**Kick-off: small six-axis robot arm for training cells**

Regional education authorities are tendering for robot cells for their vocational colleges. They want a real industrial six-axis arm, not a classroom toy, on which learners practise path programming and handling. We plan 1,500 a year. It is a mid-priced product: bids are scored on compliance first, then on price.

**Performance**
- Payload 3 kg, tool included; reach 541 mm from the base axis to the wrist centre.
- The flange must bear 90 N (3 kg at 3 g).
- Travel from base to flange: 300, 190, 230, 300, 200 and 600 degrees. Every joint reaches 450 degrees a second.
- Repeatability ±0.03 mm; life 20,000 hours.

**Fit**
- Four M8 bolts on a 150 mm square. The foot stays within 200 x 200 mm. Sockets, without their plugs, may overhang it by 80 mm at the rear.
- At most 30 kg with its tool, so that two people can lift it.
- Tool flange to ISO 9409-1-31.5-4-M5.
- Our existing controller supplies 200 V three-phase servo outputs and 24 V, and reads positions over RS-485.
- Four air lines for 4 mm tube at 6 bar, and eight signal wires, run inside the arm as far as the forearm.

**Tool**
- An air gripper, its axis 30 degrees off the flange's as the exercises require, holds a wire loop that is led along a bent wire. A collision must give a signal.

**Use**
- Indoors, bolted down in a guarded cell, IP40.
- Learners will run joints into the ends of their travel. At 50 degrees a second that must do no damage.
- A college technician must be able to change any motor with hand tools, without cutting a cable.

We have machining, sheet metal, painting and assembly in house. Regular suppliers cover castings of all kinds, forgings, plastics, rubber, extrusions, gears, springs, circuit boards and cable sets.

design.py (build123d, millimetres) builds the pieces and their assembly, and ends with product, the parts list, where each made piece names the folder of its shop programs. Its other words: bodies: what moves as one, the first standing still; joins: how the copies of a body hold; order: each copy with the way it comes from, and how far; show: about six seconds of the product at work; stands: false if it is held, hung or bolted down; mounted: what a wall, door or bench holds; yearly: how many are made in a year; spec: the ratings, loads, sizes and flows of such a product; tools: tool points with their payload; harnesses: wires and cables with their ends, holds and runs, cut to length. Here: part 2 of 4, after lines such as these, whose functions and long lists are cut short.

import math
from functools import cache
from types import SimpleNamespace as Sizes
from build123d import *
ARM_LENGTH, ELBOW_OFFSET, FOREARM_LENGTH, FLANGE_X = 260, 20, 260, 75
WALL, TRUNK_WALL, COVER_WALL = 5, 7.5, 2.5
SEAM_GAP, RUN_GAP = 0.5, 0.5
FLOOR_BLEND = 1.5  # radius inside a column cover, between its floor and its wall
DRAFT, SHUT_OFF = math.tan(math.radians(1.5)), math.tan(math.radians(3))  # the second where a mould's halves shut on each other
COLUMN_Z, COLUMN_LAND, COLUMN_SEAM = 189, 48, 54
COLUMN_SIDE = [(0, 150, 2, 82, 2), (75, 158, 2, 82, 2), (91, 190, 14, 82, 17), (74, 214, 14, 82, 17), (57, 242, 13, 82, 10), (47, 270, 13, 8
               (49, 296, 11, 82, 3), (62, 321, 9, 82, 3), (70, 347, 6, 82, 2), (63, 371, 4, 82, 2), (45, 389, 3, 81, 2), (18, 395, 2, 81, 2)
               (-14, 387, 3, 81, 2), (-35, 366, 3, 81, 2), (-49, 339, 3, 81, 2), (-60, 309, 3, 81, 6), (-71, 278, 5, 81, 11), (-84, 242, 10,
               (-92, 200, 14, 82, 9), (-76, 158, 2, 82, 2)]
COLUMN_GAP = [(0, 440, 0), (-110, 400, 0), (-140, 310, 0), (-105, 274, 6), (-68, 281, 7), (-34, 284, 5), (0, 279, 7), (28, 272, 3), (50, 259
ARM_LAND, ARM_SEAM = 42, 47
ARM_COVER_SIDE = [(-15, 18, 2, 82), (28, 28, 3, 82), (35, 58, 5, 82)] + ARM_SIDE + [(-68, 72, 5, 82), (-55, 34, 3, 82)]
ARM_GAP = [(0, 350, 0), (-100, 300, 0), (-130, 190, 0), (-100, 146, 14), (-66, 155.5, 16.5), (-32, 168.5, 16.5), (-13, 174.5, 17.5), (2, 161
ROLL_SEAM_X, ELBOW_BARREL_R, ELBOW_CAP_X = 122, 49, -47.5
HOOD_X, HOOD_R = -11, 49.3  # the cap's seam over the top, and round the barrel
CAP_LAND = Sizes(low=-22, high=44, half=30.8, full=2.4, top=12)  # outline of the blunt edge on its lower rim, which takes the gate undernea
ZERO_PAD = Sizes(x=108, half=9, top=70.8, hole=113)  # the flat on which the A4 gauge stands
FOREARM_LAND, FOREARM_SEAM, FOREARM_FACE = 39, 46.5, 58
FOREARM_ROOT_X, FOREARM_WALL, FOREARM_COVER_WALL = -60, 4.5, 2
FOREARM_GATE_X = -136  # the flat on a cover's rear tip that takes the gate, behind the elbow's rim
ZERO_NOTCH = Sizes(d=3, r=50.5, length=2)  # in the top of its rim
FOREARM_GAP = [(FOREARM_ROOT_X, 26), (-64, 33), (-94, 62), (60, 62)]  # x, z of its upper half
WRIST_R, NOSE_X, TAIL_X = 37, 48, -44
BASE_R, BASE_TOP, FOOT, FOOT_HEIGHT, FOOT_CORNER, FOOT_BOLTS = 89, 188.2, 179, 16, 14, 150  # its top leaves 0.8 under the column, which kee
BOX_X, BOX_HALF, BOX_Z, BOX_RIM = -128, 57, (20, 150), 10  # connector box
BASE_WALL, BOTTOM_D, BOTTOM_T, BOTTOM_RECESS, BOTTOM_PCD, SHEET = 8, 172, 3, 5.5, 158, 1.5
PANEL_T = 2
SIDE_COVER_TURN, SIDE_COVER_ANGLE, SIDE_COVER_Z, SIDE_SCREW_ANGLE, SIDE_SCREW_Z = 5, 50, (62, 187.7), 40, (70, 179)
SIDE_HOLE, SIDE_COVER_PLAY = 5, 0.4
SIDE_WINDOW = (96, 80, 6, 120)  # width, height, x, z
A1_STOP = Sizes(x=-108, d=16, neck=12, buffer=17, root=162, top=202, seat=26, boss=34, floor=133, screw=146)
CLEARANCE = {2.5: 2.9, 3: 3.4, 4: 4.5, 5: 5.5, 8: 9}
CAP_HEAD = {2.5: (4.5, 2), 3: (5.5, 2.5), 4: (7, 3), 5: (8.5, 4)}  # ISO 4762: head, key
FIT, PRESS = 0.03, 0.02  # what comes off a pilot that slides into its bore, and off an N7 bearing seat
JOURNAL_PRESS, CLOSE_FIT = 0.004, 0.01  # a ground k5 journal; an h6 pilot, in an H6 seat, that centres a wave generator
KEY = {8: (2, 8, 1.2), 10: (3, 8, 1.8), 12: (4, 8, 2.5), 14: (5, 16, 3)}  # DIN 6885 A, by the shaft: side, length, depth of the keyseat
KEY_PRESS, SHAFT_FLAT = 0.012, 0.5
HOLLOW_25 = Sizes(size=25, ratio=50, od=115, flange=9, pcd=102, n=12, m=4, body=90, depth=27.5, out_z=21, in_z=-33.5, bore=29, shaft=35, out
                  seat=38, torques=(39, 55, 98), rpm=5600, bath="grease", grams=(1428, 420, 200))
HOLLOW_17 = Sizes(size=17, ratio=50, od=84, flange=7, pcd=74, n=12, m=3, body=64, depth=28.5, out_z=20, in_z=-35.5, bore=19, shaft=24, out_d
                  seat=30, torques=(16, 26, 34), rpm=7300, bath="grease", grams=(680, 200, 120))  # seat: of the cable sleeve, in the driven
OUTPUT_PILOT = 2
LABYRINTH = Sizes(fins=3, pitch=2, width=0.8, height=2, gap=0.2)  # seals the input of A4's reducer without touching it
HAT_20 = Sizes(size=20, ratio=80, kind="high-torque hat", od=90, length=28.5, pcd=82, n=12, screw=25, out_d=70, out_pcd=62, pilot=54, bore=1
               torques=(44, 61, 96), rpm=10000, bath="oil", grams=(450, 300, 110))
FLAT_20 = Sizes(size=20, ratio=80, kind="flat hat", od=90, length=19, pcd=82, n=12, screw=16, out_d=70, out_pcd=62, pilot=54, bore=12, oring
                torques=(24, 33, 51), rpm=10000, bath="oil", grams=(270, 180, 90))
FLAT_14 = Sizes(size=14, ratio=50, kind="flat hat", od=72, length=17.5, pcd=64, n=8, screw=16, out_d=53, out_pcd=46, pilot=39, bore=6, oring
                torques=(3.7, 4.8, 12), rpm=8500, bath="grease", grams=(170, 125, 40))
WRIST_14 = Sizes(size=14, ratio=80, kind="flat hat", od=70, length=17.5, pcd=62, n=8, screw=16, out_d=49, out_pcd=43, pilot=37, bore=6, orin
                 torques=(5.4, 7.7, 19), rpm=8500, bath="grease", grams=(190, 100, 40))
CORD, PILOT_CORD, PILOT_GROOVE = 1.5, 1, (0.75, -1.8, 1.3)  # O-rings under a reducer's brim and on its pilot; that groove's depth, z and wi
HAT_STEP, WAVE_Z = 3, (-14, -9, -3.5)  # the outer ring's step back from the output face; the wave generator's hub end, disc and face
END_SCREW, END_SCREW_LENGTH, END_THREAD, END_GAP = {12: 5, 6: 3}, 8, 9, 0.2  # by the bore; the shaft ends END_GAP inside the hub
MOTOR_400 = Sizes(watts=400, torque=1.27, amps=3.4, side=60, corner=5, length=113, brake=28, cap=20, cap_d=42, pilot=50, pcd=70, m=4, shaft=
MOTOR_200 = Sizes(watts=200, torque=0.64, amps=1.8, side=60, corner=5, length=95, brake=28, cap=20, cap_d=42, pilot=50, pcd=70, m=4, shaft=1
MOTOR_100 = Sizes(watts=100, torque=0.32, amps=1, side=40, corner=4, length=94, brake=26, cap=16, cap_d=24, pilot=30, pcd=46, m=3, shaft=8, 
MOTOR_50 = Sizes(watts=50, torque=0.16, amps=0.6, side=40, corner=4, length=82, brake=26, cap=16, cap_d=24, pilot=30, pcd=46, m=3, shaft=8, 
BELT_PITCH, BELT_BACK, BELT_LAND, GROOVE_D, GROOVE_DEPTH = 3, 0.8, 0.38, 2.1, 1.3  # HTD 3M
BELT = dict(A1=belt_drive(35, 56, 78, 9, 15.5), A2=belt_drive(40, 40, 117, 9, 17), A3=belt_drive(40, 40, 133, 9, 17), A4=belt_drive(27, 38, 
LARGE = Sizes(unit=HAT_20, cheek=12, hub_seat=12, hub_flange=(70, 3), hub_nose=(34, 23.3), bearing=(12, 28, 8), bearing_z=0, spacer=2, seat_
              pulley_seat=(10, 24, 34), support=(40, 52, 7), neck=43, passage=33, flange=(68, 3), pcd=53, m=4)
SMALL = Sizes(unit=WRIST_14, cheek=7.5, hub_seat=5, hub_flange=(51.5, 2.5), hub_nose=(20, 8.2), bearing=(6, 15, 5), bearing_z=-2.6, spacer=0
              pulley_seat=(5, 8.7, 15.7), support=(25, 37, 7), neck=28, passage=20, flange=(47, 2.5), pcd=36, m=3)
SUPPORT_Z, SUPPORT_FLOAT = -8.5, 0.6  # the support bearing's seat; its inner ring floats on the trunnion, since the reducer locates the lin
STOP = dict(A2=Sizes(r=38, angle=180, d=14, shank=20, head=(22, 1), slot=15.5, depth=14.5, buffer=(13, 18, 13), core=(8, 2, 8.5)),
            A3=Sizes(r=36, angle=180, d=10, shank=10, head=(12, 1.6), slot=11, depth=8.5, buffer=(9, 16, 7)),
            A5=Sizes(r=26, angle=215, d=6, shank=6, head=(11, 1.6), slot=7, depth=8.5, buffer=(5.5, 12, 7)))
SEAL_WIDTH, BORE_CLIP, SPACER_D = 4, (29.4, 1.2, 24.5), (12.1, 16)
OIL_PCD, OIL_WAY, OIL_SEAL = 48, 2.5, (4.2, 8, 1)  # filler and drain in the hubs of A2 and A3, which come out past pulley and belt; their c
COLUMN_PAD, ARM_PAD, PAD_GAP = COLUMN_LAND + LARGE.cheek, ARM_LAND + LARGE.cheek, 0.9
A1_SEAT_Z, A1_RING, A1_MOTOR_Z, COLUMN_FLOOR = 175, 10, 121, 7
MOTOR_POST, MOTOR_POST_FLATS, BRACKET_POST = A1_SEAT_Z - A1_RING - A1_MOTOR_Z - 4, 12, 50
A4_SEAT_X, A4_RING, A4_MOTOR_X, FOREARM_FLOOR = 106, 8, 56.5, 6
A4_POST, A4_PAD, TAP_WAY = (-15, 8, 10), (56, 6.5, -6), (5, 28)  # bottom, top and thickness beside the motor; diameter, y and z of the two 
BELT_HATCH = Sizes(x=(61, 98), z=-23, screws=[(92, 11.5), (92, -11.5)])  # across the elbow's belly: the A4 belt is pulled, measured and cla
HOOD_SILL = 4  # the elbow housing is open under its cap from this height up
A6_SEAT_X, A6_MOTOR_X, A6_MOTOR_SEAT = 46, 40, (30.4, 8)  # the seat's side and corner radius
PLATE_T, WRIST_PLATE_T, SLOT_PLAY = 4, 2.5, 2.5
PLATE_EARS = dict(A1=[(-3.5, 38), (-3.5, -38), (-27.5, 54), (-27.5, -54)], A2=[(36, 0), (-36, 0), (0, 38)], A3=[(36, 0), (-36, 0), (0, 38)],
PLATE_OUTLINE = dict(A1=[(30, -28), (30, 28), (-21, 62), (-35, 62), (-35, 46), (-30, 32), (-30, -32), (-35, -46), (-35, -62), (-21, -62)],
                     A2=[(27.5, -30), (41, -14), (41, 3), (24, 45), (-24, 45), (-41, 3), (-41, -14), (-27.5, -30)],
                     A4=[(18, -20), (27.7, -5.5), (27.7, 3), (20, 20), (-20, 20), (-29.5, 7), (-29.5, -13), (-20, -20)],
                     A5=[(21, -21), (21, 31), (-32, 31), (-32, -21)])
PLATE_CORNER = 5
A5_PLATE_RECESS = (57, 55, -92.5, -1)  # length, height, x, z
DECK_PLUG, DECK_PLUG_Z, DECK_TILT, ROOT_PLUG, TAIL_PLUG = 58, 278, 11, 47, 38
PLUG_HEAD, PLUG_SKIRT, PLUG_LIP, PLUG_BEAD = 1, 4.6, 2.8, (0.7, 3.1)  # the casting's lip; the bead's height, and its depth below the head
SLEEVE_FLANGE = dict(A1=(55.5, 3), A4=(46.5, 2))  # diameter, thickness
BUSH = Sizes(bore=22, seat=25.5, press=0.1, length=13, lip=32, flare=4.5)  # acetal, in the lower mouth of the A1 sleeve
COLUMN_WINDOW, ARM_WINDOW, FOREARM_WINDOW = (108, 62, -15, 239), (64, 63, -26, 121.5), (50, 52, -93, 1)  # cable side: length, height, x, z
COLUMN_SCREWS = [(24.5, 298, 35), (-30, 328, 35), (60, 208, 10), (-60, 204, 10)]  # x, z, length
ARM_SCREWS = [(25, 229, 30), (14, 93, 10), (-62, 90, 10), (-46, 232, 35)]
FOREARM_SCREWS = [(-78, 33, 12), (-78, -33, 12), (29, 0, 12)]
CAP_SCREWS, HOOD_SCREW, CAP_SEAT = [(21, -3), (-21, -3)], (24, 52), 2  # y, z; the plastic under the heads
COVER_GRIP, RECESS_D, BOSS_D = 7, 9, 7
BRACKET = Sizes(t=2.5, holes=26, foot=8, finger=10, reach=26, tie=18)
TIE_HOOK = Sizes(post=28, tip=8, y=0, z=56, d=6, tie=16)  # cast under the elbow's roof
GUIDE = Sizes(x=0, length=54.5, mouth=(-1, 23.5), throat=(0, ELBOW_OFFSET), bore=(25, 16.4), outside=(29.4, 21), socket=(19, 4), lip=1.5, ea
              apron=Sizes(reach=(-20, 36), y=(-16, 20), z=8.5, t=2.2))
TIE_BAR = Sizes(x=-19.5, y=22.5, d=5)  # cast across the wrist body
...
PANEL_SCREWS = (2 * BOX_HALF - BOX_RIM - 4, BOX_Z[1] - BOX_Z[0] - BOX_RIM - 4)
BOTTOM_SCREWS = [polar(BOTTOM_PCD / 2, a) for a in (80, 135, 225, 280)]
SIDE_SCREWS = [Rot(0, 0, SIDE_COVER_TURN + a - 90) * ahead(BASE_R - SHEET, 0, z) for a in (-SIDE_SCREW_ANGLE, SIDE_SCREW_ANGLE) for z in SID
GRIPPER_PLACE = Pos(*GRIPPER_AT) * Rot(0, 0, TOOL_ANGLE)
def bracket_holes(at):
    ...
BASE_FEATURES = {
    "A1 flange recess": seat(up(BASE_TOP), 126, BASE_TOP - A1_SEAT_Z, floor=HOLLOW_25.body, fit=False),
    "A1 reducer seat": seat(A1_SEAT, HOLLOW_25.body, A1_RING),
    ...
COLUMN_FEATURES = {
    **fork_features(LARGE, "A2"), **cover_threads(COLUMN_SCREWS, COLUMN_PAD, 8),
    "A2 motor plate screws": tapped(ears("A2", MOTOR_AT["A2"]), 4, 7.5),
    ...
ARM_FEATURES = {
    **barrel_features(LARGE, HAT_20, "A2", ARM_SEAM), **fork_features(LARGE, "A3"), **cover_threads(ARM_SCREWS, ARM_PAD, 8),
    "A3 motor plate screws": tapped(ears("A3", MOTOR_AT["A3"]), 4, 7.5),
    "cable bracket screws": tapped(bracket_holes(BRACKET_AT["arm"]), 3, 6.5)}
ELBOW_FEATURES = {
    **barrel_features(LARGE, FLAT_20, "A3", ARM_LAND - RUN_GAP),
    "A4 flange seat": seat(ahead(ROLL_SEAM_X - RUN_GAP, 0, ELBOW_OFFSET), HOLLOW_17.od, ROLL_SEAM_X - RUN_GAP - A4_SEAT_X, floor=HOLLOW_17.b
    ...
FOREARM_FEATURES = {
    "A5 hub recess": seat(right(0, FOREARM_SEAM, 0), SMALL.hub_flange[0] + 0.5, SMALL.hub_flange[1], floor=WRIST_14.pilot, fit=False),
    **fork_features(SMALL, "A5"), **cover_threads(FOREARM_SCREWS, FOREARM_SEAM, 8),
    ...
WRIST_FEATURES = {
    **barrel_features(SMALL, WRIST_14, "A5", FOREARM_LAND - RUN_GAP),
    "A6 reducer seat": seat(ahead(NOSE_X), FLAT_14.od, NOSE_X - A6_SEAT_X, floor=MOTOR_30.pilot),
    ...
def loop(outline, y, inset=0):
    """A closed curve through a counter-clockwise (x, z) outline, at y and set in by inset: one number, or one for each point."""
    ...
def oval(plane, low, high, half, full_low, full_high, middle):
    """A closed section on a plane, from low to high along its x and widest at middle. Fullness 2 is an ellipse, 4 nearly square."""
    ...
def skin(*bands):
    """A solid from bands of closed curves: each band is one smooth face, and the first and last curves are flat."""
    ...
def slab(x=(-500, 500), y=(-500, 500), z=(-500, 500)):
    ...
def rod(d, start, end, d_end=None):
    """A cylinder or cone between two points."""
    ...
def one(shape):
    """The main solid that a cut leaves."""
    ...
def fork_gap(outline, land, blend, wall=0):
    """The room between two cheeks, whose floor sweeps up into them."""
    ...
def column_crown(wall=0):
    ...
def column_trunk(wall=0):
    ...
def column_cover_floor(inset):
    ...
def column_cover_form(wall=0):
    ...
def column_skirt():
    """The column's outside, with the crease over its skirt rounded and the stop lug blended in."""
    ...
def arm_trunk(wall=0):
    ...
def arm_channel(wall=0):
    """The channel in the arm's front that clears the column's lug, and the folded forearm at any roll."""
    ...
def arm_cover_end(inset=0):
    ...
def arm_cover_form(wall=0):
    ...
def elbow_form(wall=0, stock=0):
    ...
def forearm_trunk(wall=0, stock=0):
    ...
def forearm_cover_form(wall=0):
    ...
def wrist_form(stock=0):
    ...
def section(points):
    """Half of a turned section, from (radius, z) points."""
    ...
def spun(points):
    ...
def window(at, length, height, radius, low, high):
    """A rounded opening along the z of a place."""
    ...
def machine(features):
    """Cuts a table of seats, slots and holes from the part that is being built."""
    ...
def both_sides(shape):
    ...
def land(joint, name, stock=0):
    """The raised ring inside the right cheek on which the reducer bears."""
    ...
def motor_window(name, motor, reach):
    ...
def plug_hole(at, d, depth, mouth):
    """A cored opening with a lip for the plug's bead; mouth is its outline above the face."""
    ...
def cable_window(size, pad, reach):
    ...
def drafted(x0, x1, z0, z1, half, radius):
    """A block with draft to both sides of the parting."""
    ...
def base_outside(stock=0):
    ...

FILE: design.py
def base_room(reach=1):
    inside = BASE_R - BASE_WALL
    with BuildPart() as room:
        revolve(section([(0, -reach), (inside, -reach), (inside, BASE_TOP - WALL), (68, BASE_TOP - WALL), (68, A1_SEAT_Z - A1_RING), (0, A1_SEAT_Z - A1_RING)]), Axis.Z)
        add(rod(2 * (BASE_R - WALL), (0, 0, -reach), (0, 0, A1_MOTOR_Z + 10)) & slab(x=(60, 100), y=(-34, 34)))  # room to tighten the A1 belt
        add(window(PANEL_AT, 2 * (BOX_HALF - BASE_WALL), BOX_Z[1] - BOX_Z[0] - 2 * BASE_WALL, 8, BOX_X + 50, -BOX_RIM))
        add(window(PANEL_AT, 2 * (BOX_HALF - BOX_RIM), BOX_Z[1] - BOX_Z[0] - 2 * BOX_RIM, 10, -BOX_RIM - 1, reach))
        add(window(right(SIDE_WINDOW[2], BASE_R, SIDE_WINDOW[3]), *SIDE_WINDOW[:2], 10, -30, reach))
        add([Pos(*p) * rod(14, (0, 0, -reach), (0, 0, FOOT_HEIGHT)) for p in BOTTOM_SCREWS], mode=Mode.SUBTRACT)
        add([at * rod(12, (0, 0, -8), (0, 0, 0)) for at in SIDE_SCREWS], mode=Mode.SUBTRACT)
        add(Pos(A1_STOP.x, 0) * rod(A1_STOP.boss - 6, (0, 0, A1_STOP.floor), (0, 0, BOX_Z[1]), A1_STOP.boss + 4), mode=Mode.SUBTRACT)
        add(window(EARTH_LUG_AT * Pos(EARTH_LUG.side / 2, 0), 2 * EARTH_LUG.side, EARTH_LUG.side, 5, -EARTH_LUG.t, 0), mode=Mode.SUBTRACT)
    return one(room.part)


def make_base():
    with BuildPart() as base:
        add(base_outside())
        add(base_room(), mode=Mode.SUBTRACT)
        machine(BASE_FEATURES)
    return base.part


def column_gap(wall=0):
    return fork_gap(COLUMN_GAP, COLUMN_LAND, 14, wall)


def column_outside(stock=0, under=0):
    inset = COVER_WALL + PAD_GAP
    pad = skin([loop(COLUMN_SIDE, y, [inset + p[2] * (y - COLUMN_SEAM + 1) / (p[3] - COLUMN_SEAM) for p in COLUMN_SIDE]) for y in (COLUMN_SEAM - 1, COLUMN_PAD + stock)])
    pad = one(one(pad & column_crown(inset)).split(column_cover_floor(inset)))
    return one(one(column_skirt().fuse(*both_sides(pad))) & slab(z=(COLUMN_Z - under, 500)))


def column_room(reach=1):
    floor = A1_SEAT_Z + HOLLOW_25.out_z + COLUMN_FLOOR
    room = one(one(column_trunk(TRUNK_WALL) & slab(z=(COLUMN_Z + TRUNK_WALL + 1, 310))) - column_gap(WALL))
    room = one(room - rod(HOLLOW_25.body + 22, (0, 0, COLUMN_Z), (0, 0, floor), HOLLOW_25.body + 8))
    return one(room.fuse(motor_window("A2", MOTOR_400, reach), cable_window(COLUMN_WINDOW, COLUMN_PAD, reach),
                         plug_hole(DECK_PLUG_AT, DECK_PLUG, 12, [(0, 0), (2, 0), (2.5, 6)])))


def make_column():
    with BuildPart() as column:
        add(column_outside())
        add(column_gap(), mode=Mode.SUBTRACT)
        add(land(LARGE, "A2"))
        add(column_room(), mode=Mode.SUBTRACT)
        machine(COLUMN_FEATURES)
    return column.part


def arm_gap(wall=0):
    return fork_gap(ARM_GAP, ARM_LAND, 30, wall)


def arm_outside(stock=0):
    inset = COVER_WALL + PAD_GAP
    pad = skin([loop(ARM_COVER_SIDE, y, [inset + p[2] * (y - ARM_SEAM + 1) / (p[3] - ARM_SEAM) for p in ARM_COVER_SIDE]) for y in (ARM_SEAM - 1, ARM_PAD + stock)])
    return one(one(arm_trunk() - arm_channel()).fuse(*both_sides(one(pad.split(arm_cover_end(inset))))))


def arm_room(reach=1):
    stop = STOP["A2"]
    floor, boss = HAT_20.length + 10 - COLUMN_LAND, COLUMN_LAND - stop.depth - 3
    room = one(one(arm_trunk(TRUNK_WALL) - arm_channel(TRUNK_WALL)) - arm_gap(WALL))
    room = one(room.cut(slab(y=(-60, floor), z=(-60, HAT_20.od / 2 + WALL)), rod(2 * stop.r + stop.slot + 7, (0, boss, 0), (0, 60, 0))))
    return one(room.fuse(motor_window("A3", MOTOR_200, reach), cable_window(ARM_WINDOW, ARM_PAD, reach), rod(LARGE.support[1] - 5, (0, boss - 5, 0), (0, ARM_SEAM + reach, 0))))


def make_upper_arm():
    with BuildPart() as arm:
        add(arm_outside())
        add(arm_gap(), mode=Mode.SUBTRACT)
        add(land(LARGE, "A3"))
        add(arm_room(), mode=Mode.SUBTRACT)
        machine(ARM_FEATURES)
    return arm.part


def hood_space(stock=0, gap=0):
    """All that lies behind the seam of the elbow's cap."""
    back = ELBOW_CAP_X - stock
    barrel = rod(2 * (HOOD_R + gap), (0, -70, 0), (0, 70, 0)) & slab(x=(back, 0))
    return one(slab((-90, HOOD_X), (-65, 65), (-60, 100)).cut(barrel, slab(x=(back, 0), z=(-70, math.sqrt(HOOD_R ** 2 - ELBOW_CAP_X ** 2)))))


def hatch_space(gap=0):
    """The notch across the elbow's belly, with draft on its ends."""
    (rear, front), z, depth = BELT_HATCH.x, BELT_HATCH.z, 60
    outline = [(rear + gap, z), (front - gap, z), (front - gap + depth * SHUT_OFF, z - depth), (rear + gap - depth * SHUT_OFF, z - depth)]
    return Solid.extrude(Face(Wire.make_polygon([(x, -70, z) for x, z in outline])), (0, 140, 0))


def elbow_outside(stock=0):
    half, pad = ARM_LAND - RUN_GAP, ZERO_PAD
    barrel = right(0, 0, 0) * spun([(0, -half), (ELBOW_BARREL_R - 1.5, -half), (ELBOW_BARREL_R - 0.5, 1 - half), (ELBOW_BARREL_R + 0.5, 0), (ELBOW_BARREL_R - 0.5, half - 1), (ELBOW_BARREL_R - 1.5, half), (0, half)])
    body = one(elbow_form(0, stock).fuse(barrel, drafted(pad.x, ROLL_SEAM_X + 10, pad.top - 8, pad.top, pad.half, 1.5)))
    return one(one(body.cut(hood_space(stock), hatch_space())) & slab(x=(-500, ROLL_SEAM_X - RUN_GAP + stock)))


def elbow_room(reach=1):
    floor, boss, h = FLAT_20.length + 6 - ARM_LAND, ARM_LAND + SUPPORT_Z - 3, TIE_HOOK
    room = one(one(elbow_form(WALL) + rod(2 * (ELBOW_BARREL_R - WALL), (0, floor - 1, 0), (0, boss + 1, 0))) & slab(x=(ELBOW_CAP_X + 7.5, A4_SEAT_X - A4_RING)))
    room = one(room + slab((ELBOW_CAP_X - 8, HOOD_X), (floor, boss - 2), (HOOD_SILL, HOOD_R)))
    room = one(room.cut(rod(FLAT_20.od + 10, (0, -60, 0), (0, floor, 0)), rod(2 * STOP["A3"].r + 18, (0, boss, 0), (0, 60, 0))))
    (hood,), (guide,), hatch = (ELBOW_FEATURES[name].places for name in ("hood screw", "guide screw", "hatch screws"))
    bosses = [hood * rod(10, (0, 0, -10), (0, 0, 0)), window(guide * Pos(0, 10), GUIDE.ear_width, 29, 4, -11, 0), *(window(at * Pos(3, 0), 16, 10, 4, -WALL, 0) for at in hatch)]
    room = one(room.cut(*bosses, *a4_motor_posts(), rod(h.d, (h.tip, h.y, h.z), (h.post, h.y, h.z)) + rod(h.d + 2, (h.post, h.y, h.z - 5), (h.post, h.y, h.z + 20))))
    return one(room + rod(LARGE.support[1] - 5, (0, 25, 0), (0, ARM_LAND + reach, 0)))


def a4_motor_posts(stock=0):
    """A shelf on each side wall, with a faced pad for the motor plate."""
    (low, high, thick), (d, y, z), half = A4_POST, A4_PAD, MOTOR_100.side / 2 + 0.6
    faced = window(ahead(A4_MOTOR_X, 0, z), d - 1 + 2 * y, d - 1, d / 2 - 1, -2, stock)
    shelf = one(faced + MOTOR_AT["A4"] * slab((-50, 50), (-50, 50), (-thick, -1)))
    return [one(shelf & MOTOR_AT["A4"] * slab(across, (low, high))) for across in ((half, 40), (-45, -half))]


def make_elbow_housing():
    with BuildPart() as elbow:
        add(elbow_outside())
        add(elbow_room(), mode=Mode.SUBTRACT)
        machine(ELBOW_FEATURES)
    return elbow.part


def forearm_gap(wall=0):
    half = FOREARM_LAND + RUN_GAP + wall
    outline = [(x - wall, -half, z) for x, z in FOREARM_GAP] + [(x - wall, -half, -z) for x, z in FOREARM_GAP[::-1]]
    return Solid.extrude(Face(Wire.make_polygon(outline)), (0, 2 * half, 0))


def forearm_outside(stock=0):
    (x, y, z), half = OUTLET, USER.side / 2 + 1
    pad = drafted(x - half, x + half, z - 12, z + 2, y + USER.side / 2, 1.5) & slab(y=(y - 12, 100))  # under the user socket
    return one(one(forearm_trunk(stock=stock) + pad) & slab(x=(FOREARM_REAR_X - stock, 500)))


def forearm_room(reach=1):
    room = one(one(forearm_trunk(FOREARM_WALL) & slab(x=(A4_OUTPUT_X + FOREARM_FLOOR, -50), y=(6 - FOREARM_LAND, FOREARM_LAND - 1))) - forearm_gap(FOREARM_WALL))
    room = one(room - window(OUTLET_AT, USER.side + 6, USER.side + 6, USER.corner + 3, USER.rear, 12))
    return one(room.fuse(window(MOTOR_AT["A5"], MOTOR_50.side + 3, MOTOR_50.side + 2, 5, -8, SMALL.cheek + reach), cable_window(FOREARM_WINDOW, FOREARM_SEAM, reach),
                         plug_hole(ahead(FOREARM_ROOT_X), ROOT_PLUG, 8, [(0, 2)])))


def a5_plate_recess(stock=0, reach=1):
    length, height, x, z = A5_PLATE_RECESS
    return window(right(x, FOREARM_LAND, z), length - 2 * stock, height - 2 * stock, 6, stock, SMALL.cheek + reach)


def make_forearm():
    with BuildPart() as forearm:
        add(forearm_outside())
        add(forearm_gap(), mode=Mode.SUBTRACT)
        add(land(SMALL, "A5"))
        add(forearm_room(), mode=Mode.SUBTRACT)
        add(a5_plate_recess(), mode=Mode.SUBTRACT)
        add(window(OUTLET_AT * Pos(0, USER.corner), USER_FLAT, USER_FLAT + 2 * USER.corner, USER.corner, 0, 12), mode=Mode.SUBTRACT)
        add(astern(FOREARM_REAR_X, 0, ZERO_NOTCH.r) * rod(ZERO_NOTCH.d, (0, 0, -ZERO_NOTCH.length), (0, 0, 1)), mode=Mode.SUBTRACT)
        machine(FOREARM_FEATURES)
    return forearm.part


def wrist_room(reach=1):
    floor, boss = WRIST_14.length + 6 - FOREARM_LAND, FOREARM_LAND + SUPPORT_Z - 3
    room = one(window(ahead(0, floor + 20), 40, 36, 9, TAIL_X + 6, A6_MOTOR_X - 1).fuse(
        plug_hole(astern(TAIL_X), TAIL_PLUG, 8, [(0, reach)]), rod(52, (0, 4, 0), (0, boss, 0)), rod(SMALL.support[1] - 5, (0, 20, 0), (0, FOREARM_LAND + reach, 0))))
    return one(room - rod(TIE_BAR.d, (TIE_BAR.x, TIE_BAR.y, -30), (TIE_BAR.x, TIE_BAR.y, 30)))


def make_wrist_body():
    with BuildPart() as wrist:
        add(wrist_form())
        add(wrist_room(), mode=Mode.SUBTRACT)
        add(window(MOTOR_AT["A6"], A6_MOTOR_SEAT[0], *A6_MOTOR_SEAT, -2, 0), mode=Mode.SUBTRACT)
        machine(WRIST_FEATURES)
    return wrist.part


# ---------------------------------------------------------------- moulded covers
def screw_bosses(screws, pad):
    """For a left cover: the bosses that stand on the casting's pad, and the stepped holes through them."""
    bosses, holes = [], []
    for x, z, length in screws:
        at, head, r = left(x, pad, z), length - COVER_GRIP, CLEARANCE[3] / 2
        cup = [(RECESS_D / 2 + 1.6, max(head - 2, 0)), (RECESS_D / 2 + 1.6 + 40 * DRAFT, head + 38), (0, head + 38)]
        stem = [(BOSS_D / 2, 0), (BOSS_D / 2 + (head - 2) * DRAFT, head - 2)]
        bosses.append(at * spun([(0, 0), *stem, *cup]))
        holes.append(at * spun([(0, 0), (r, 0), (r + head / 100, head), (RECESS_D / 2, head), (RECESS_D / 2 + 40 * DRAFT, head + 40), (0, head + 40)]))
    return bosses, holes


@cache
def column_cover_shapes():
    """Outer body, the room that the mould's core fills, and the screw holes."""
    bosses, holes = screw_bosses(COLUMN_SCREWS, COLUMN_PAD)
    room = column_cover_form(COVER_WALL)
    floor = room.faces().filter_by(GeomType.PLANE).sort_by(Axis.Z)[0]
    room = room.fillet(FLOOR_BLEND, [e for e in floor.edges() if e.bounding_box().max.Y > COLUMN_SEAM])
    return column_cover_form(), one(room.cut(*bosses)), holes


@cache
def arm_cover_shapes():
    bosses, holes = screw_bosses(ARM_SCREWS, ARM_PAD)
    return arm_cover_form(), one(arm_cover_form(COVER_WALL).cut(*bosses)), holes


@cache
def forearm_cover_shapes():
    bosses, holes = [], []
    for x, z, length in FOREARM_SCREWS:
        at, head = left(x, FOREARM_SEAM, z) * Rot(0, 0, -math.copysign(90, z) if z else 0), length - 6
        notch = lambda width, low: Solid.make_loft([at * Pos(8, 0, h) * w.fillet_2d(width / 2 - 0.3, w.vertices()) for h in (low, 16) for w in [Wire.make_rect(16 + width + h * DRAFT, width + h * DRAFT)]])
        bosses.append(notch(9.5, 0))
        holes += [notch(6.5, head), at * rod(CLEARANCE[3], (0, 0, 0), (0, 0, head + 1), CLEARANCE[3] + 0.2)]
    return one(forearm_cover_form() & slab(x=(FOREARM_GATE_X, 500))), one(forearm_cover_form(FOREARM_COVER_WALL).cut(*bosses)), holes


def elbow_cover_shapes(space, places, length):
    """A part of the elbow's outer form as a cover, with sunk screws."""
    room = elbow_form(COVER_WALL).cut(*[at * rod(9.5, (0, 0, 0), (0, 0, length), 9.5 + 2 * length * DRAFT) for at in places])
    holes = [at * spun([(0, 0), (1.7, 0), (1.75, CAP_SEAT), (3.1, CAP_SEAT), (3.1 + length * DRAFT, length), (0, length)]) for at in places]
    return one(elbow_form() & space), one(one(room) & space), holes


def cap_feather_edge():
    """What lies outside the land, where the cap's skin runs out flat onto its seat."""
    c = CAP_LAND
    rings = [oval(Plane((ELBOW_CAP_X + x, 0, 0), x_dir=(0, 0, 1), z_dir=(1, 0, 0)), c.low - x * DRAFT, c.high + x * DRAFT, c.half + x * DRAFT, c.full, c.full, (c.low + c.high) / 2) for x in (-3, 3)]
    return one(slab((ELBOW_CAP_X - 2, ELBOW_CAP_X + 2), (-50, 50), (-50, c.top)) - Solid.make_loft(rings))


@cache
def elbow_cap_shapes():
    outer, room, holes = elbow_cover_shapes(hood_space(gap=SEAM_GAP), ELBOW_FEATURES["cap screws"].places + ELBOW_FEATURES["hood screw"].places, 30)
    return one(outer - cap_feather_edge()), room, holes


@cache
def belt_hatch_shapes():
    return elbow_cover_shapes(hatch_space(SEAM_GAP), ELBOW_FEATURES["hatch screws"].places, 14)


@cache
def cover(shapes, mirrored=False):
    outer, room, holes = shapes()
    with BuildPart() as shell:
        if mirrored:
            mirror(cover(shapes), Plane.XZ)
        else:
            add(outer)
            add(room, mode=Mode.SUBTRACT)
            add(holes, mode=Mode.SUBTRACT)
    return shell.part


def make_left_column_cover():
    return cover(column_cover_shapes)


def make_right_column_cover():
    return cover(column_cover_shapes, True)


def make_left_arm_cover():
    return cover(arm_cover_shapes)


def make_right_arm_cover():
    return cover(arm_cover_shapes, True)


def make_forearm_cover():
    return cover(forearm_cover_shapes)


def make_elbow_cap():
    return cover(elbow_cap_shapes)


def make_belt_hatch():
    """Under the elbow"""
    return cover(belt_hatch_shapes)


def guide_cone(start, d_start, end, d_end):
    """A leaning cone about the cable guide's mouth and throat."""
    ends = ((start, GUIDE.mouth, d_start), (end, GUIDE.throat, d_end))
    return Solid.make_loft([Wire.make_circle(d / 2, Plane((x, *centre), x_dir=(0, 0, 1), z_dir=(1, 0, 0))) for x, centre, d in ends])


def guide_bore():
    g = GUIDE
    lip = astern(g.x, *g.mouth) * trumpet(g.bore[0] / 2, g.lip, 0) & slab(z=(g.apron.z + g.apron.t, 100))
    return one(guide_cone(g.x + g.lip, g.bore[0], g.x + g.length, g.bore[1]) + lip)

def make_a4_cable_guide():
    """Its ear is screwed to the elbow housing, and its socket runs on the end of the sleeve"""
    g, apron, (socket, depth) = GUIDE, GUIDE.apron, GUIDE.socket
    with BuildPart() as guide:
        with BuildSketch(Plane.YZ.offset(g.x)):
            SlotArc(Edge.make_line(g.mouth, g.ear), g.ear_width)
            with Locations(g.mouth):
                Circle(g.outside[0] / 2)
        extrude(amount=g.ear_t)
        with BuildSketch(Plane.YZ.offset(g.x)) as deck, Locations((apron.y[0], apron.z)):
            RectangleRounded(apron.y[1] - apron.y[0], apron.t, 0.8, align=Align.MIN)
        for reach in apron.reach:
            extrude(deck.sketch, reach, taper=0.6)
        add(guide_cone(g.x + g.ear_t, g.outside[0], g.x + g.length + depth, g.outside[1]))
        add([guide_bore(), ahead(g.x + g.length, *g.throat) * rod(socket, (0, 0, 0), (0, 0, depth), socket + 0.1)], mode=Mode.SUBTRACT)
        with Locations(astern(g.x, *g.ear)):
            Hole(CLEARANCE[3] / 2)
    return guide.part


def stop_buffer(s):
    """Its round end lies in the end of the stop slot, which leaves it room to bulge"""
    width, length, height = s.buffer
    with BuildPart() as buffer:
        with BuildSketch():
            Circle(width / 2)
            Rectangle(length - width / 2, width, align=(Align.MIN, Align.CENTER))
        extrude(amount=height, taper=1)
        if hasattr(s, "core"):
            with BuildSketch(), Locations(((length - width) / 2, 0)):
                SlotOverall(*s.core[:2])
            extrude(amount=s.core[2], taper=1, mode=Mode.SUBTRACT)
    return buffer.part


def make_a1_stop_buffer():
    """A sleeve that is glued on the neck of the A1 stop pin"""
    s = A1_STOP
    with BuildPart() as buffer:
        with BuildSketch():
            Circle(s.buffer / 2)
        extrude(amount=s.top - BASE_TOP, taper=0.5)
        with BuildSketch():
            Circle(s.neck / 2 + 0.02)
        extrude(amount=s.top - BASE_TOP, taper=-0.5, mode=Mode.SUBTRACT)
    return buffer.part


def make_a2_stop_buffer():
    return stop_buffer(STOP["A2"])


def make_stop_buffer():
    return stop_buffer(STOP["A3"])


def make_wrist_stop_buffer():
    return stop_buffer(STOP["A5"])


# ---------------------------------------------------------------- turned pieces
# outside and inside list (diameter, z where it starts); the piece ends at z = end. Inside, diameter 0 is solid.
def contour(steps, end, inner, edge):
    """The (radius, z) points of stepped diameters, with their outer corners chamfered."""
    way = 1 if inner else -1
    radii = [way * 999] + [d / 2 for d, _ in steps] + [way * 999]
    heights = [z for _, z in steps] + [end]
    points = []
    for before, r, after, low, high in zip(radii, radii[1:], radii[2:], heights, heights[1:]):
        points += [(r + way * edge, low), (r, low + edge)] if r and way * (before - r) > edge + 0.25 else [(r, low)]
        points += [(r, high - edge), (r + way * edge, high)] if r and way * (after - r) > edge + 0.25 else [(r, high)]
    return points


def trumpet(r, flare, top):
    """What a quarter round takes from the mouth of a bore."""
    with BuildSketch(Plane.XZ) as half:
        with BuildLine():
            Polyline((r + flare, top), (0, top), (0, top - flare), (r, top - flare))
            RadiusArc((r, top - flare), (r + flare, top), flare)
        make_face()
    return Solid.revolve(half.sketch.face(), 360, Axis.Z)


def lathe_body(t):
    """Adds a turned blank to the part that is being built."""
    outside, inside = contour(t.outside, t.end, False, t.edge), contour(t.inside, t.end, True, t.edge)
    add(spun(outside + inside[::-1]))
    if hasattr(t, "flare"):
        add(trumpet(t.inside[-1][0] / 2, t.flare, t.end), mode=Mode.SUBTRACT)
    if hasattr(t, "groove"):
        d, z, width = t.groove
        add(ring(d, 2 * d, z, z + width), mode=Mode.SUBTRACT)


def pilot_groove(u, face=0):
    """Diameter, z and width of the O-ring's groove in the pilot that enters a reducer's output."""
    return u.pilot - 2 * PILOT_GROOVE[0], face + PILOT_GROOVE[1], PILOT_GROOVE[2]


def bearings_end(j):
    return j.bearing_z + 2 * j.bearing[2] + j.spacer


def hub_sizes(j):
    low, top = -HAT_STEP + 0.2, j.hub_seat + j.hub_flange[1]
    features = {"reducer screws": drilled(circle(up(top), j.unit.out_pcd, j.unit.n), CLEARANCE[3], j.hub_flange[1], cone=6.8 if j is SMALL else None)}
    if j.unit.bath == "oil":
        features |= {"oil plugs": tapped(circle(up(top), OIL_PCD, 2), 4, 7), "oil ways": drilled(circle(up(top), OIL_PCD, 2), OIL_WAY, top - low)}
    return Sizes(outside=[(j.unit.pilot - CLOSE_FIT, low), (j.hub_flange[0], j.hub_seat), (j.hub_nose[0], top)], inside=[(j.bearing[1] + j.seat_play, low), (j.lip, bearings_end(j))],
                 end=j.hub_nose[1], edge=0.3, groove=pilot_groove(j.unit), features=features)


def shaft_sizes(j):
    """Wave generator and pulley each stop on a shoulder. Their seats are (diameter, from, to); the large shaft's have keys, the small one's flats."""
    d, low, clip_z, (end_d, shoulder, end) = j.bearing[0], WAVE_Z[0] + END_GAP, bearings_end(j), j.pulley_seat
    return Sizes(outside=[(d - 0.01, low), (j.collar, WAVE_Z[2]), (d + JOURNAL_PRESS, j.bearing_z), (d - 0.01, clip_z + j.clip[1] / 2), (end_d - 0.01, shoulder)], inside=[(0, low)], end=end, edge=0.3,
                 groove=(j.clip[0], clip_z, j.clip[1] + 0.1), seats=[(d, low, WAVE_Z[2]), j.pulley_seat], end_thread=tapped([up(low) * FLIP], END_SCREW[d], END_THREAD))


def trunnion_sizes(j):
    top = j.cheek + j.flange[1]
    return Sizes(outside=[(j.support[0] - 0.01, SUPPORT_Z), (j.neck - FIT, SUPPORT_Z + j.support[2] + SUPPORT_FLOAT), (j.flange[0], j.cheek)], inside=[(j.passage, SUPPORT_Z)], end=top, edge=0.8,
                 features={"flange screws": drilled(circle(up(top), j.pcd, 4), CLEARANCE[j.m], j.flange[1])})


def stop_pin_sizes(j, s):
    """It stands in a reamed hole of the left cheek, and the trunnion's flange covers its head."""
    head, depth = s.head
    tip = 0.7 - j.cheek - s.depth
    shank = [(s.shank - FIT, RUN_GAP - j.cheek)] if s.shank > s.d else []
    return Sizes(outside=[(s.d - FIT, tip), *shank, (head - 0.3, -depth)], inside=[(0, tip)], end=-0.1, edge=0.3, features={})


def sleeve_sizes(u, floor, flange, gap, wall, edge, past, flare, bush=None):
    """It keeps the harness off the reducer's input shaft, and lets it out over a trumpet. Its flange lies under the output screws, and spreads their load on the casting."""
    low, od, top = u.in_z - u.out_z - past, u.bore - 2 * gap, floor + flange[1]
    inside = [(bush.seat, low), (od - 2 * wall, low + bush.length + 0.5)] if bush else [(od - 2 * wall, low)]
    return Sizes(outside=[(od, low), (u.seat - FIT, 1.6), (flange[0], floor)], inside=inside, end=top, edge=edge, flare=flare,
                 features={"output screws": drilled(circle(up(top), u.out_pcd, u.n), CLEARANCE[u.m], flange[1])})


def pulley_sizes(u, belt, web):
    """A pulley that is screwed to a hollow reducer's input end, which lies at z = 0."""
    od = 2 * (belt.r2 - BELT_LAND)
    return Sizes(outside=[(od, -web)], inside=[(u.bore + 1, -web), (u.in_d, 0)], end=2, edge=0.2, teeth=belt.driven, face=web - 0.2, od=od,
                 features={"screws": drilled(circle(up(-web) * FLIP, u.in_pcd, 6), 3.2, web)})


HUB, WRIST_HUB = hub_sizes(LARGE), hub_sizes(SMALL)
SHAFT, WRIST_SHAFT = shaft_sizes(LARGE), shaft_sizes(SMALL)
TRUNNION, WRIST_TRUNNION = trunnion_sizes(LARGE), trunnion_sizes(SMALL)
A2_STOP_PIN, STOP_PIN, WRIST_STOP_PIN = stop_pin_sizes(LARGE, STOP["A2"]), stop_pin_sizes(LARGE, STOP["A3"]), stop_pin_sizes(SMALL, STOP["A5"])
A1_STOP_PIN = Sizes(outside=[(A1_STOP.d - FIT, -A1_STOP.seat), (A1_STOP.neck, BASE_TOP - A1_STOP.root)], inside=[(0, -A1_STOP.seat)], end=A1_STOP.top - A1_STOP.root, edge=0.8, features={})
A1_SLEEVE = sleeve_sizes(HOLLOW_25, COLUMN_FLOOR, SLEEVE_FLANGE["A1"], gap=0.5, wall=1.5, edge=0.3, past=14, flare=7, bush=BUSH)
A4_SLEEVE = sleeve_sizes(HOLLOW_17, FOREARM_FLOOR, SLEEVE_FLANGE["A4"], gap=0.2, wall=0.8, edge=0.3, past=15, flare=6.5)
A1_BUSH = Sizes(outside=[(BUSH.seat + BUSH.press, -BUSH.length), (BUSH.lip, 0)], inside=[(BUSH.bore, -BUSH.length)], end=BUSH.flare, edge=0.4, flare=BUSH.flare, features={})
A1_PULLEY, A4_PULLEY = pulley_sizes(HOLLOW_25, BELT["A1"], 10), pulley_sizes(HOLLOW_17, BELT["A4"], 8)
FLANGE_BACK = A6_OUTPUT_X - FLANGE_X
TOOL_FLANGE = Sizes(outside=[(FLAT_14.pilot - CLOSE_FIT, FLANGE_BACK - 2.8), (FLANGE_DISC[0], FLANGE_BACK), (ISO_PILOT - 0.02, FLANGE_BACK + FLANGE_DISC[1])],
                    inside=[(0, FLANGE_BACK - 2.8), (ISO_RECESS[0], -ISO_RECESS[1])], end=0, edge=0.4, groove=pilot_groove(FLAT_14, FLANGE_BACK),
                    features={"tool screws": tapped(circle(up(0), ISO_PCD, 4), 5, 8),
                              "A6 gauge hole": seam_gauge(up(-4), -90, ISO_PILOT / 2),
                              "tool pin": drilled([Pos(0, ISO_PCD / 2)], *ISO_PIN, through=False, reamed=True),
                              "reducer screws": drilled(circle(up(FLANGE_BACK + FLANGE_DISC[1]), FLAT_14.out_pcd, FLAT_14.n), CLEARANCE[3], FLANGE_DISC[1])})
PIN_LENGTH = FINGER.inside - CUBE / 2
PIN_TIP = [(DIMPLE[0] / 2 - DIMPLE[1], -DIMPLE[1]), (DIMPLE[0] / 2, 0)]
PIN_FEATURES = {"screw": tapped([up(PIN_LENGTH)], 3, 6.5)}


def turned(t):
    with BuildPart() as piece:
        lathe_body(t)
        if t.features:
            machine(t.features)
    return piece.part


def ring(inner, outer, low, high):
    return spun([(inner / 2, low), (outer / 2, low), (outer / 2, high), (inner / 2, high)])


def make_input_hub():
    with BuildPart() as hub:
        lathe_body(HUB)
        add(ring(20, BORE_CLIP[0], -BORE_CLIP[1] - 0.1, 0), mode=Mode.SUBTRACT)  # DIN 472 groove
        machine(HUB.features)
    return hub.part


def make_wrist_input_hub():
    return turned(WRIST_HUB)


def keyseat(d, z):
    """The floor of a keyseat in a shaft along z; the key lies along its x."""
    return frame((d / 2 - KEY[d][2], 0, z), (1, 0, 0), (0, 0, 1))


def make_key(d, under=0):
    side, length, _ = KEY[d]
    with BuildPart() as key:
        with BuildSketch():
            SlotOverall(length - under, side - under)
        extrude(amount=side)
    return key.part


def drive_cut(d, low, high):
    """What a shaft loses under a hub: a P9 keyseat, or a flat if it is too thin for one."""
    return keyseat(d, (low + high) / 2) * make_key(d, KEY_PRESS) if d in KEY else slab(x=(d / 2 - SHAFT_FLAT, 20), z=(low, high))


def hub_keyway(d):
    side, _, depth = KEY[d]
    return slab((0, d / 2 - depth + side + 0.2), (-side / 2, side / 2))


def input_shaft(t):
    with BuildPart() as shaft:
        lathe_body(t)  # its groove follows DIN 471
        add([drive_cut(*span) for span in t.seats], mode=Mode.SUBTRACT)
        machine({"end screw": t.end_thread})
    return shaft.part


def make_input_shaft():
    return input_shaft(SHAFT)


def make_wrist_input_shaft():
    return input_shaft(WRIST_SHAFT)


def make_trunnion():
    return turned(TRUNNION)


def make_wrist_trunnion():
    return turned(WRIST_TRUNNION)


def make_a1_stop_pin():
    return turned(A1_STOP_PIN)


def make_a2_stop_pin():
    return turned(A2_STOP_PIN)


def make_stop_pin():
    return turned(STOP_PIN)


def make_wrist_stop_pin():
    return turned(WRIST_STOP_PIN)


def make_a1_cable_sleeve():
    return turned(A1_SLEEVE)


def make_a1_cable_bush():
    return turned(A1_BUSH)


def make_a4_cable_sleeve():
    return turned(A4_SLEEVE)


def grooves(od, teeth, z):
    with BuildSketch(Plane.XY.offset(z)) as gaps:
        with PolarLocations(od / 2 - GROOVE_DEPTH + GROOVE_D, teeth):
            SlotOverall(2 * GROOVE_D, GROOVE_D)
    return gaps.sketch


def hollow_pulley(t):
    with BuildPart() as pulley:
        lathe_body(t)
        extrude(grooves(t.od, t.teeth, t.outside[0][1]), t.face, mode=Mode.SUBTRACT)
        machine(t.features)
    return pulley.part


def make_a1_reducer_pulley():
    return hollow_pulley(A1_PULLEY)


def make_a4_reducer_pulley():
    return hollow_pulley(A4_PULLEY)


def make_tool_flange():
    return turned(TOOL_FLANGE)


# ---------------------------------------------------------------- sheet pieces
PLATE = dict(A1=(MOTOR_400, 4, 0), A2=(MOTOR_400, 4, 90), A4=(MOTOR_100, 3, 90), A5=(MOTOR_50, 3, 0))  # motor, screws, way of the slots


def octagon(side, corner):
    a, b = side / 2, side / 2 - corner
    return [(a, b), (b, a), (-b, a), (-a, b), (-a, -b), (-b, -a), (b, -a), (a, -b)]


def motor_plate_flat(name):
    """The motor's face, with the slots by which the belt is tightened"""
    motor, m, way = PLATE[name]
    with BuildSketch() as flat:
        Polygon(*PLATE_OUTLINE[name], align=None)
        fillet(flat.vertices(), PLATE_CORNER)
        Circle(motor.pilot / 2 + 0.15, mode=Mode.SUBTRACT)
        with PolarLocations(motor.pcd / 2, 4, 45):
            Circle(CLEARANCE[motor.m] / 2, mode=Mode.SUBTRACT)
        with Locations(*PLATE_EARS[name]):
            SlotCenterToCenter(SLOT_PLAY, CLEARANCE[m], rotation=way, mode=Mode.SUBTRACT)
    return flat.sketch


def plate(flat, thickness):
    with BuildPart() as sheet:
        extrude(flat, thickness)
    return sheet.part


def make_a1_motor_plate():
    return plate(motor_plate_flat("A1"), PLATE_T)


def make_arm_motor_plate():
    return plate(motor_plate_flat("A2"), PLATE_T)


def make_a4_motor_plate():
    return plate(motor_plate_flat("A4"), WRIST_PLATE_T)


def make_a5_motor_plate():
    return plate(motor_plate_flat("A5"), WRIST_PLATE_T)


def cable_bracket_flat():
    """A finger to which the harness is tied"""
    b = BRACKET
    with BuildSketch() as flat:
        SlotCenterToCenter(b.holes, b.foot)
        Rectangle(b.finger, b.reach, align=(Align.CENTER, Align.MIN))
        with Locations((0, b.reach - 1)):
            SlotCenterToCenter(b.finger + 1, 4)
        with GridLocations(b.holes, 0, 2, 1):
            Circle(CLEARANCE[3] / 2, mode=Mode.SUBTRACT)
    return flat.sketch


def make_cable_bracket():
    return plate(cable_bracket_flat(), BRACKET.t)


BOARD_POSTS = grid(Pos(BOARD.x, 0, BOTTOM_RECESS), *BOARD.holes)
BRACKET_POSTS = [Pos(p.position.X, p.position.Y, BOTTOM_RECESS) for p in bracket_holes(BRACKET_AT["base"])]


def bottom_plate_flat():
    with BuildSketch() as flat:
        Circle(BOTTOM_D / 2)
        with Locations(*BOTTOM_SCREWS):
            Circle(CLEARANCE[4] / 2, mode=Mode.SUBTRACT)
        with Locations(*[(p.position.X, p.position.Y) for p in BOARD_POSTS + BRACKET_POSTS]):
            Circle(CLEARANCE[3] / 2, mode=Mode.SUBTRACT)
    return flat.sketch


def make_bottom_plate():
    return plate(bottom_plate_flat(), BOTTOM_T)


def on_panel(point):
    return -point[0], point[1] - sum(BOX_Z) / 2


def connector_plate_flat():
    with BuildSketch() as flat:
        RectangleRounded(2 * BOX_HALF, BOX_Z[1] - BOX_Z[0], 4)
        with GridLocations(*PANEL_SCREWS, 2, 2):
            Circle(CLEARANCE[4] / 2, mode=Mode.SUBTRACT)
        with Locations(on_panel(PANEL.motors)):  # size 10B heavy-duty bulkhead housing
            RectangleRounded(*PANEL.cutout, 2, mode=Mode.SUBTRACT)
            with GridLocations(*PANEL.hood_holes, 2, 2):
                Circle(CLEARANCE[4] / 2, mode=Mode.SUBTRACT)
        for d, points in ((16.2, [PANEL.data, PANEL.user]), (12.2, PANEL.air), (CLEARANCE[4], [PANEL.earth])):
            with Locations(*map(on_panel, points)):
                Circle(d / 2, mode=Mode.SUBTRACT)
    return flat.sketch


def make_connector_plate():
    return plate(connector_plate_flat(), PANEL_T)


def make_side_cover():
    """Rolled to the base's ring, about z, with its middle on +x."""
    with BuildPart() as sheet:
        with BuildSketch(Plane.XZ.rotated((0, 0, SIDE_COVER_PLAY - SIDE_COVER_ANGLE))):
            with Locations((BASE_R, SIDE_COVER_Z[0])):
                Rectangle(SHEET, SIDE_COVER_Z[1] - SIDE_COVER_Z[0], align=(Align.MAX, Align.MIN))
        revolve(axis=Axis.Z, revolution_arc=2 * (SIDE_COVER_ANGLE - SIDE_COVER_PLAY))
        with Locations(*[Rot(0, 0, s * SIDE_SCREW_ANGLE) * ahead(BASE_R, 0, z) for s in (1, -1) for z in SIDE_SCREW_Z]):
            Hole(SIDE_HOLE / 2, 2 * SHEET)
    return sheet.part


def make_resolver_board():
    with BuildPart() as board:
        with BuildSketch():
            Rectangle(BOARD.length, BOARD.width)
            with GridLocations(*BOARD.holes, 2, 2):
                Circle(1.6, mode=Mode.SUBTRACT)
        extrude(amount=BOARD.t)
    return board.part


# ---------------------------------------------------------------- tooling
def strip_holes(at, f):
    return [at * Pos(f.holes[0], s * f.holes[1]) for s in (1, -1)]


HOLDER_AT = Pos(*HOLDER.at, ADAPTER_HEIGHT / 2) * Rot(0, 0, HOLDER.turn)
ADAPTER_OUTLINE = [(SENSOR_LENGTH, 16), (SENSOR_LENGTH, -20), *(tuple((GRIPPER_PLACE * Pos(x, s * GRIPPER.width / 2)).position)[:2] for x, s in ((-ADAPTER_HEEL, -1), (0, -1), (0, 1)))]
ADAPTER_FRONT = max(x for x, _ in ADAPTER_OUTLINE)
ADAPTER_FEATURES = {"sensor screws": drilled([ahead(ADAPTER_FRONT, *p) for p in ADAPTER_SCREWS], CLEARANCE[5], ADAPTER_FRONT - SENSOR_LENGTH, sunk=(9.5, ADAPTER_FRONT - SENSOR_LENGTH - 4)),
                    "gripper screws": tapped(grid(GRIPPER_PLACE * ahead(0), *GRIPPER.holes), 4, 8),
                    "holder screws": tapped(strip_holes(HOLDER_AT, HOLDER), 3, 7)}


def make_angle_adapter():
    with BuildPart() as adapter:
        with BuildSketch():
            Polygon(*ADAPTER_OUTLINE, align=None)
        extrude(amount=ADAPTER_HEIGHT / 2, both=True)
        machine(ADAPTER_FEATURES)
    return adapter.part


def bent_strip(f):
    """Its foot lies on z = 0 and its prong rises along z at x = f.inside."""
    with BuildPart() as strip:
        with BuildSketch(Plane.XZ) as side:
            Polygon((f.root, 0), (f.inside + f.t, 0), (f.inside + f.t, f.length), (f.inside, f.length), (f.inside, f.t), (f.root, f.t), align=None)
            fillet(side.vertices().sort_by_distance((f.inside + f.t, 0))[0], 2 * f.t)
            fillet(side.vertices().sort_by_distance((f.inside, f.t))[0], f.t)
        extrude(amount=f.width / 2, both=True)
        with Locations(*strip_holes(up(f.t), f)):
            Hole(CLEARANCE[3] / 2)
    return strip.part


FINGER_FEATURES = {"jaw screws": drilled([ahead(FINGER.shoulder + 2, 0, z) for z in FINGER.screws], CLEARANCE[3], FINGER.shoulder + 2, sunk=(6, FINGER.shoulder + 2 - FINGER.seat)),
                   "pin screw": drilled([Pos(CUBE_X - GRIPPER.jaw, 0, FINGER.inside + FINGER.t)], CLEARANCE[3], FINGER.t)}


def finger_section():
    f = FINGER
    with BuildSketch() as side:
        Polygon((0, f.low + 2), (3, f.low), (f.shoulder, f.low), (f.shoulder, f.inside), (f.length, f.inside), (f.length, f.inside + f.t), (f.knee, f.inside + f.t), (f.heel, f.high), (0, f.high), align=None)
        fillet(side.vertices(), f.corner)
    return side.sketch


def make_finger():
    with BuildPart() as finger:
        extrude(Plane.XZ * finger_section(), FINGER.width / 2, both=True)
        machine(FINGER_FEATURES)
    return finger.part


def holder_finger():
    """The slanted finger to which the conduit is tied; x is the height above the foot."""
    width, behind, past = HOLDER.finger
    with BuildSketch() as finger:
        with Locations(Pos(HOLDER.tie) * Rot(0, 0, -HOLDER.lean) * Pos(past, 0)):
            Rectangle(behind + past, width, align=(Align.MAX, Align.CENTER))
            SlotCenterToCenter(width - 1, 4, rotation=90)
    return finger.sketch


def make_conduit_holder():
    prong = Plane((HOLDER.inside + HOLDER.t, 0, 0), x_dir=(0, 0, 1), z_dir=(-1, 0, 0))
    with BuildPart() as holder:
        add(bent_strip(HOLDER))
        extrude(prong * holder_finger(), HOLDER.t)
    return holder.part


def make_grip_pin():
    with BuildPart() as pin:
        revolve(section([(0, -DIMPLE[1]), *PIN_TIP, (DIMPLE[0] / 2, PIN_LENGTH), (0, PIN_LENGTH)]), Axis.Z)
        machine(PIN_FEATURES)
    return pin.part


CUBE_DIMPLES = [Rot(a, 0, 0) * up(CUBE / 2) for a in (0, 90, 180, 270)]
CUBE_FEATURES = {"rod": drilled([ahead(CUBE / 2)], ROD_D, ROD_GRIP, through=False, cone=ROD_CONE),
                 "set screw": tapped([left(ROD_SCREW_X, CUBE / 2, 0)], 3, CUBE / 2)}


def make_tool_cube():
    with BuildPart() as cube:
        Box(CUBE, CUBE, CUBE)
        for turn in ((45, 0, 0), (0, 45, 0), (0, 0, 45)):  # edges broken by CUBE_EDGE
            Box(*[(CUBE - CUBE_EDGE) * math.sqrt(2)] * 3, rotation=turn, mode=Mode.INTERSECT)
        with BuildSketch(Plane.YZ.offset(CUBE / 2)):
            Rectangle(CUBE, CUBE)
            Rectangle(CUBE - 2 * CUBE_STEP[0], CUBE - 2 * CUBE_STEP[0], mode=Mode.SUBTRACT)
        extrude(amount=-CUBE_STEP[1], mode=Mode.SUBTRACT)
        with Locations(*CUBE_DIMPLES):
            Cone(0, DIMPLE[0] / 2, DIMPLE[0] / 2, align=(Align.CENTER, Align.CENTER, Align.MAX), mode=Mode.SUBTRACT)
        machine(CUBE_FEATURES)
    return cube.part


def make_eyelet_rod():
    with BuildPart() as eyelet:
        with BuildLine() as path:
            stem = Line((0, 0), (ROD_LENGTH, 0))
            neck = JernArc(stem @ 1, stem % 1, *EYE_NECK)
            JernArc(neck @ 1, neck % 1, EYE[0], -EYE[1])
        with BuildSketch(Plane.YZ):
            Circle(ROD_D / 2)
        sweep(path=path.wire())
    return eyelet.part


# ---------------------------------------------------------------- bought pieces
def make_screw(kind, m, length):
    """ISO 4762 cap, ISO 7380 button, ISO 10642 countersunk or ISO 4026 set screw."""
    r, tip = m / 2, [(0, -length), (0.38 * m, -length), (m / 2, 0.12 * m - length)]
    head, key = CAP_HEAD[m]
    top, key, outline = {
        "ISO4762": (m, key, [(r, 0), (head / 2, 0), (head / 2, 0.9 * m), (head / 2 - 0.1 * m, m)]),
        "ISO7380": (0.55 * m, 0.65 * m, [(r, 0), (0.95 * m, 0), (0.95 * m, 0.1 * m), (0.75 * m, 0.38 * m), (0.45 * m, 0.55 * m)]),
        "ISO10642": (0, 0.65 * m, [(r, -0.62 * m), (1.12 * m, 0)]),
        "ISO4026": (0, 0.5 * m, [(r, 0)])}[kind]
    with BuildPart() as screw:
        revolve(section([*tip, *outline, (0, top)]), Axis.Z)
        with BuildSketch(Plane.XY.offset(top)):
            RegularPolygon(key / 2, 6, major_radius=False)
        extrude(amount=-0.4 * m, mode=Mode.SUBTRACT)
    return screw.part


def make_ring(inner, outer, height):
    """A washer, or a ring of a ball bearing."""
    with BuildPart() as piece:
        add(ring(inner, outer, 0, height))
    return piece.part


def make_bearing_ring(size, inner):
    bore, outer, width = size
    split = bore + 0.32 * (outer - bore)
    return make_ring(bore, split, width) if inner else make_ring(split + 0.1, outer, width)


def make_circlip(inner, outer, thickness):
    with BuildPart() as clip:
        revolve(section([(inner / 2, 0), (outer / 2, 0), (outer / 2, thickness), (inner / 2, thickness)]), Axis.Z, 330)
    return clip.part


def make_lip_seal():
    r, outer = LARGE.bearing[0] / 2, LARGE.lip / 2
    with BuildPart() as seal:
        revolve(section([(r, 0.4), (r + 0.7, 0.4), (r + 1.5, 2), (outer - 1, 2), (outer - 1, 0), (outer, 0), (outer, SEAL_WIDTH), (r + 1, SEAL_WIDTH), (r, 1)]), Axis.Z)
    return seal.part


def make_o_ring(bore, cord):
    with BuildPart() as seal:
        Torus((bore + cord) / 2, cord / 2)
    return seal.part


def make_nut(m, flats, height):
    with BuildPart() as nut:
        with BuildSketch():
            RegularPolygon(flats / 2, 6, major_radius=False)
            Circle(m / 2, mode=Mode.SUBTRACT)
        extrude(amount=height)
    return nut.part


def make_motor_post():
    """Male-female hexagon standoff; its stud points down."""
    with BuildPart() as post:
        with BuildSketch():
            RegularPolygon(MOTOR_POST_FLATS / 2, 6, major_radius=False)
        extrude(amount=MOTOR_POST)
        add(rod(4, (0, 0, -8), (0, 0, 0)))
        with Locations(up(MOTOR_POST)):
            Hole(2, 10)
    return post.part


def make_plug(d):
    r, (bead, neck) = d / 2 - 0.05, PLUG_BEAD
    with BuildPart() as plug:
        revolve(section([(0, 0), (r - 1.2, 0), (r - 1.2, -PLUG_SKIRT), (r - 0.4, -PLUG_SKIRT), (r + bead, -neck), (r, -neck), (r, 0), (r + 1.5, 0), (r + 1, PLUG_HEAD), (0, PLUG_HEAD)]), Axis.Z)
    return plug.part


def hollow_threads(u):
    return dict(output=tapped(circle(up(u.out_z), u.out_pcd, u.n), u.m, 1.7 * u.m), input=tapped(circle(up(u.in_z) * FLIP, u.in_pcd, 6), 3, -u.in_z - u.depth - 0.4, through=True))


def labyrinth(u, gap=0):
    """The fins at both ends of the input shaft; with a gap, the grooves that they run in."""
    s = LABYRINTH
    heights = [z for k in range(1, s.fins + 1) for z in (k * s.pitch - u.depth, u.out_z - k * s.pitch)]
    return [ring(u.shaft - 1, u.shaft + 2 * (s.height + gap), z - s.width / 2 - gap, z + s.width / 2 + gap) for z in heights]


def make_hollow_housing(u):
    low, top, body, bore = -u.depth, u.out_z - OUTPUT_PILOT - 1, (u.body - FIT) / 2, u.out_d / 2 + 0.4
    with BuildPart() as case:
        revolve(section([(u.shaft / 2 + 0.1, low), (body - 0.8, low), (body, low + 0.8), (body, 0), ((u.od - FIT) / 2, 0), ((u.od - FIT) / 2, u.flange), (body, u.flange), (body, top),
                         (bore, top), (bore, 12.7), (bore + 2.7, 10), (bore, 7.3), (bore, 2), (u.shaft / 2 + 0.1, 2)]), Axis.Z)
        if u is HOLLOW_17:
            add(labyrinth(u, LABYRINTH.gap), mode=Mode.SUBTRACT)
        machine({"flange screws": drilled(circle(up(u.flange), u.pcd, u.n), CLEARANCE[u.m], u.flange)})
    return case.part


def make_hollow_output(u):
    r, bore = (u.out_d - FIT) / 2, u.shaft / 2 + 0.45
    with BuildPart() as output:
        revolve(section([(bore, 2.3), (r, 2.3), (r, 7), (r + 3, 10), (r, 13), (r, u.out_z - 0.5), (r - 0.5, u.out_z), (bore, u.out_z)]), Axis.Z)  # the ridge is its row of crossed rollers
        if u is HOLLOW_17:
            add(labyrinth(u, LABYRINTH.gap), mode=Mode.SUBTRACT)
        machine({"output": hollow_threads(u)["output"]})
    return output.part


def make_hollow_input(u):
    r, neck = (u.in_d - FIT) / 2, -u.depth - 0.4
    with BuildPart() as shaft:
        revolve(section([(u.bore / 2, u.in_z), (r - 0.5, u.in_z), (r, u.in_z + 0.5), (r, neck), (u.shaft / 2, neck), (u.shaft / 2, u.out_z + 1), (u.bore / 2, u.out_z + 1)]), Axis.Z)
        if u is HOLLOW_17:
            add(labyrinth(u))
        machine({"input": hollow_threads(u)["input"]})
    return shaft.part


def pitch_radius(u):
    return 1.27 * u.size  # the size is the pitch circle in tenths of an inch


def hat_screw_seat(u):
    """Where the heads of the outer ring's screws bear."""
    return u.screw - 5.5 - u.length


def hub_screws(bore, reach, z):
    """A set screw a quarter turn from the key; a hub without a key has a second, on the shaft's flat."""
    return tapped([Rot(0, 0, a) * ahead(reach, 0, z) for a in ((90,) if bore in KEY else (90, 0))], 3, reach - bore / 2, through=True)


def spline_threads(u):
    return tapped(circle(up(0), u.out_pcd, u.n), 3, 6)


def make_flexspline(u):
    """The hat-shaped flexspline, with the crossed roller bearing's outer ring and rollers, to which its brim is clamped."""
    low, r, bore, cup, row, groove = -u.length, (u.od - CLOSE_FIT) / 2, u.out_d / 2 + 0.4, pitch_radius(u) - 0.05, 5 - u.length, (u.oring + CORD) / 2
    with BuildPart() as hat:
        revolve(section([(groove - 1.6, low), (groove - 1, low), (groove - 1, low + 0.8 * CORD), (groove + 1, low + 0.8 * CORD), (groove + 1, low), (r - 0.5, low), (r, low + 0.5),
                         (r, -HAT_STEP - 0.5), (r - 0.5, -HAT_STEP), (bore, -HAT_STEP), (bore, row + 2.3), (bore - 2.3, row), (bore, row - 2.3), (bore, low + 2),
                         (cup + 1, low + 2), (cup, low + 3), (cup, WAVE_Z[2]), (cup - 0.6, WAVE_Z[2]), (cup - 0.6, low + 2.7), (cup + 0.7, low + 1.4), (groove - 1.6, low + 1.4)]), Axis.Z)
        machine({"screws": drilled(circle(up(-HAT_STEP), u.pcd, u.n), CLEARANCE[3], u.length - HAT_STEP, sunk=(5.9, -HAT_STEP - hat_screw_seat(u)))})
    return hat.part
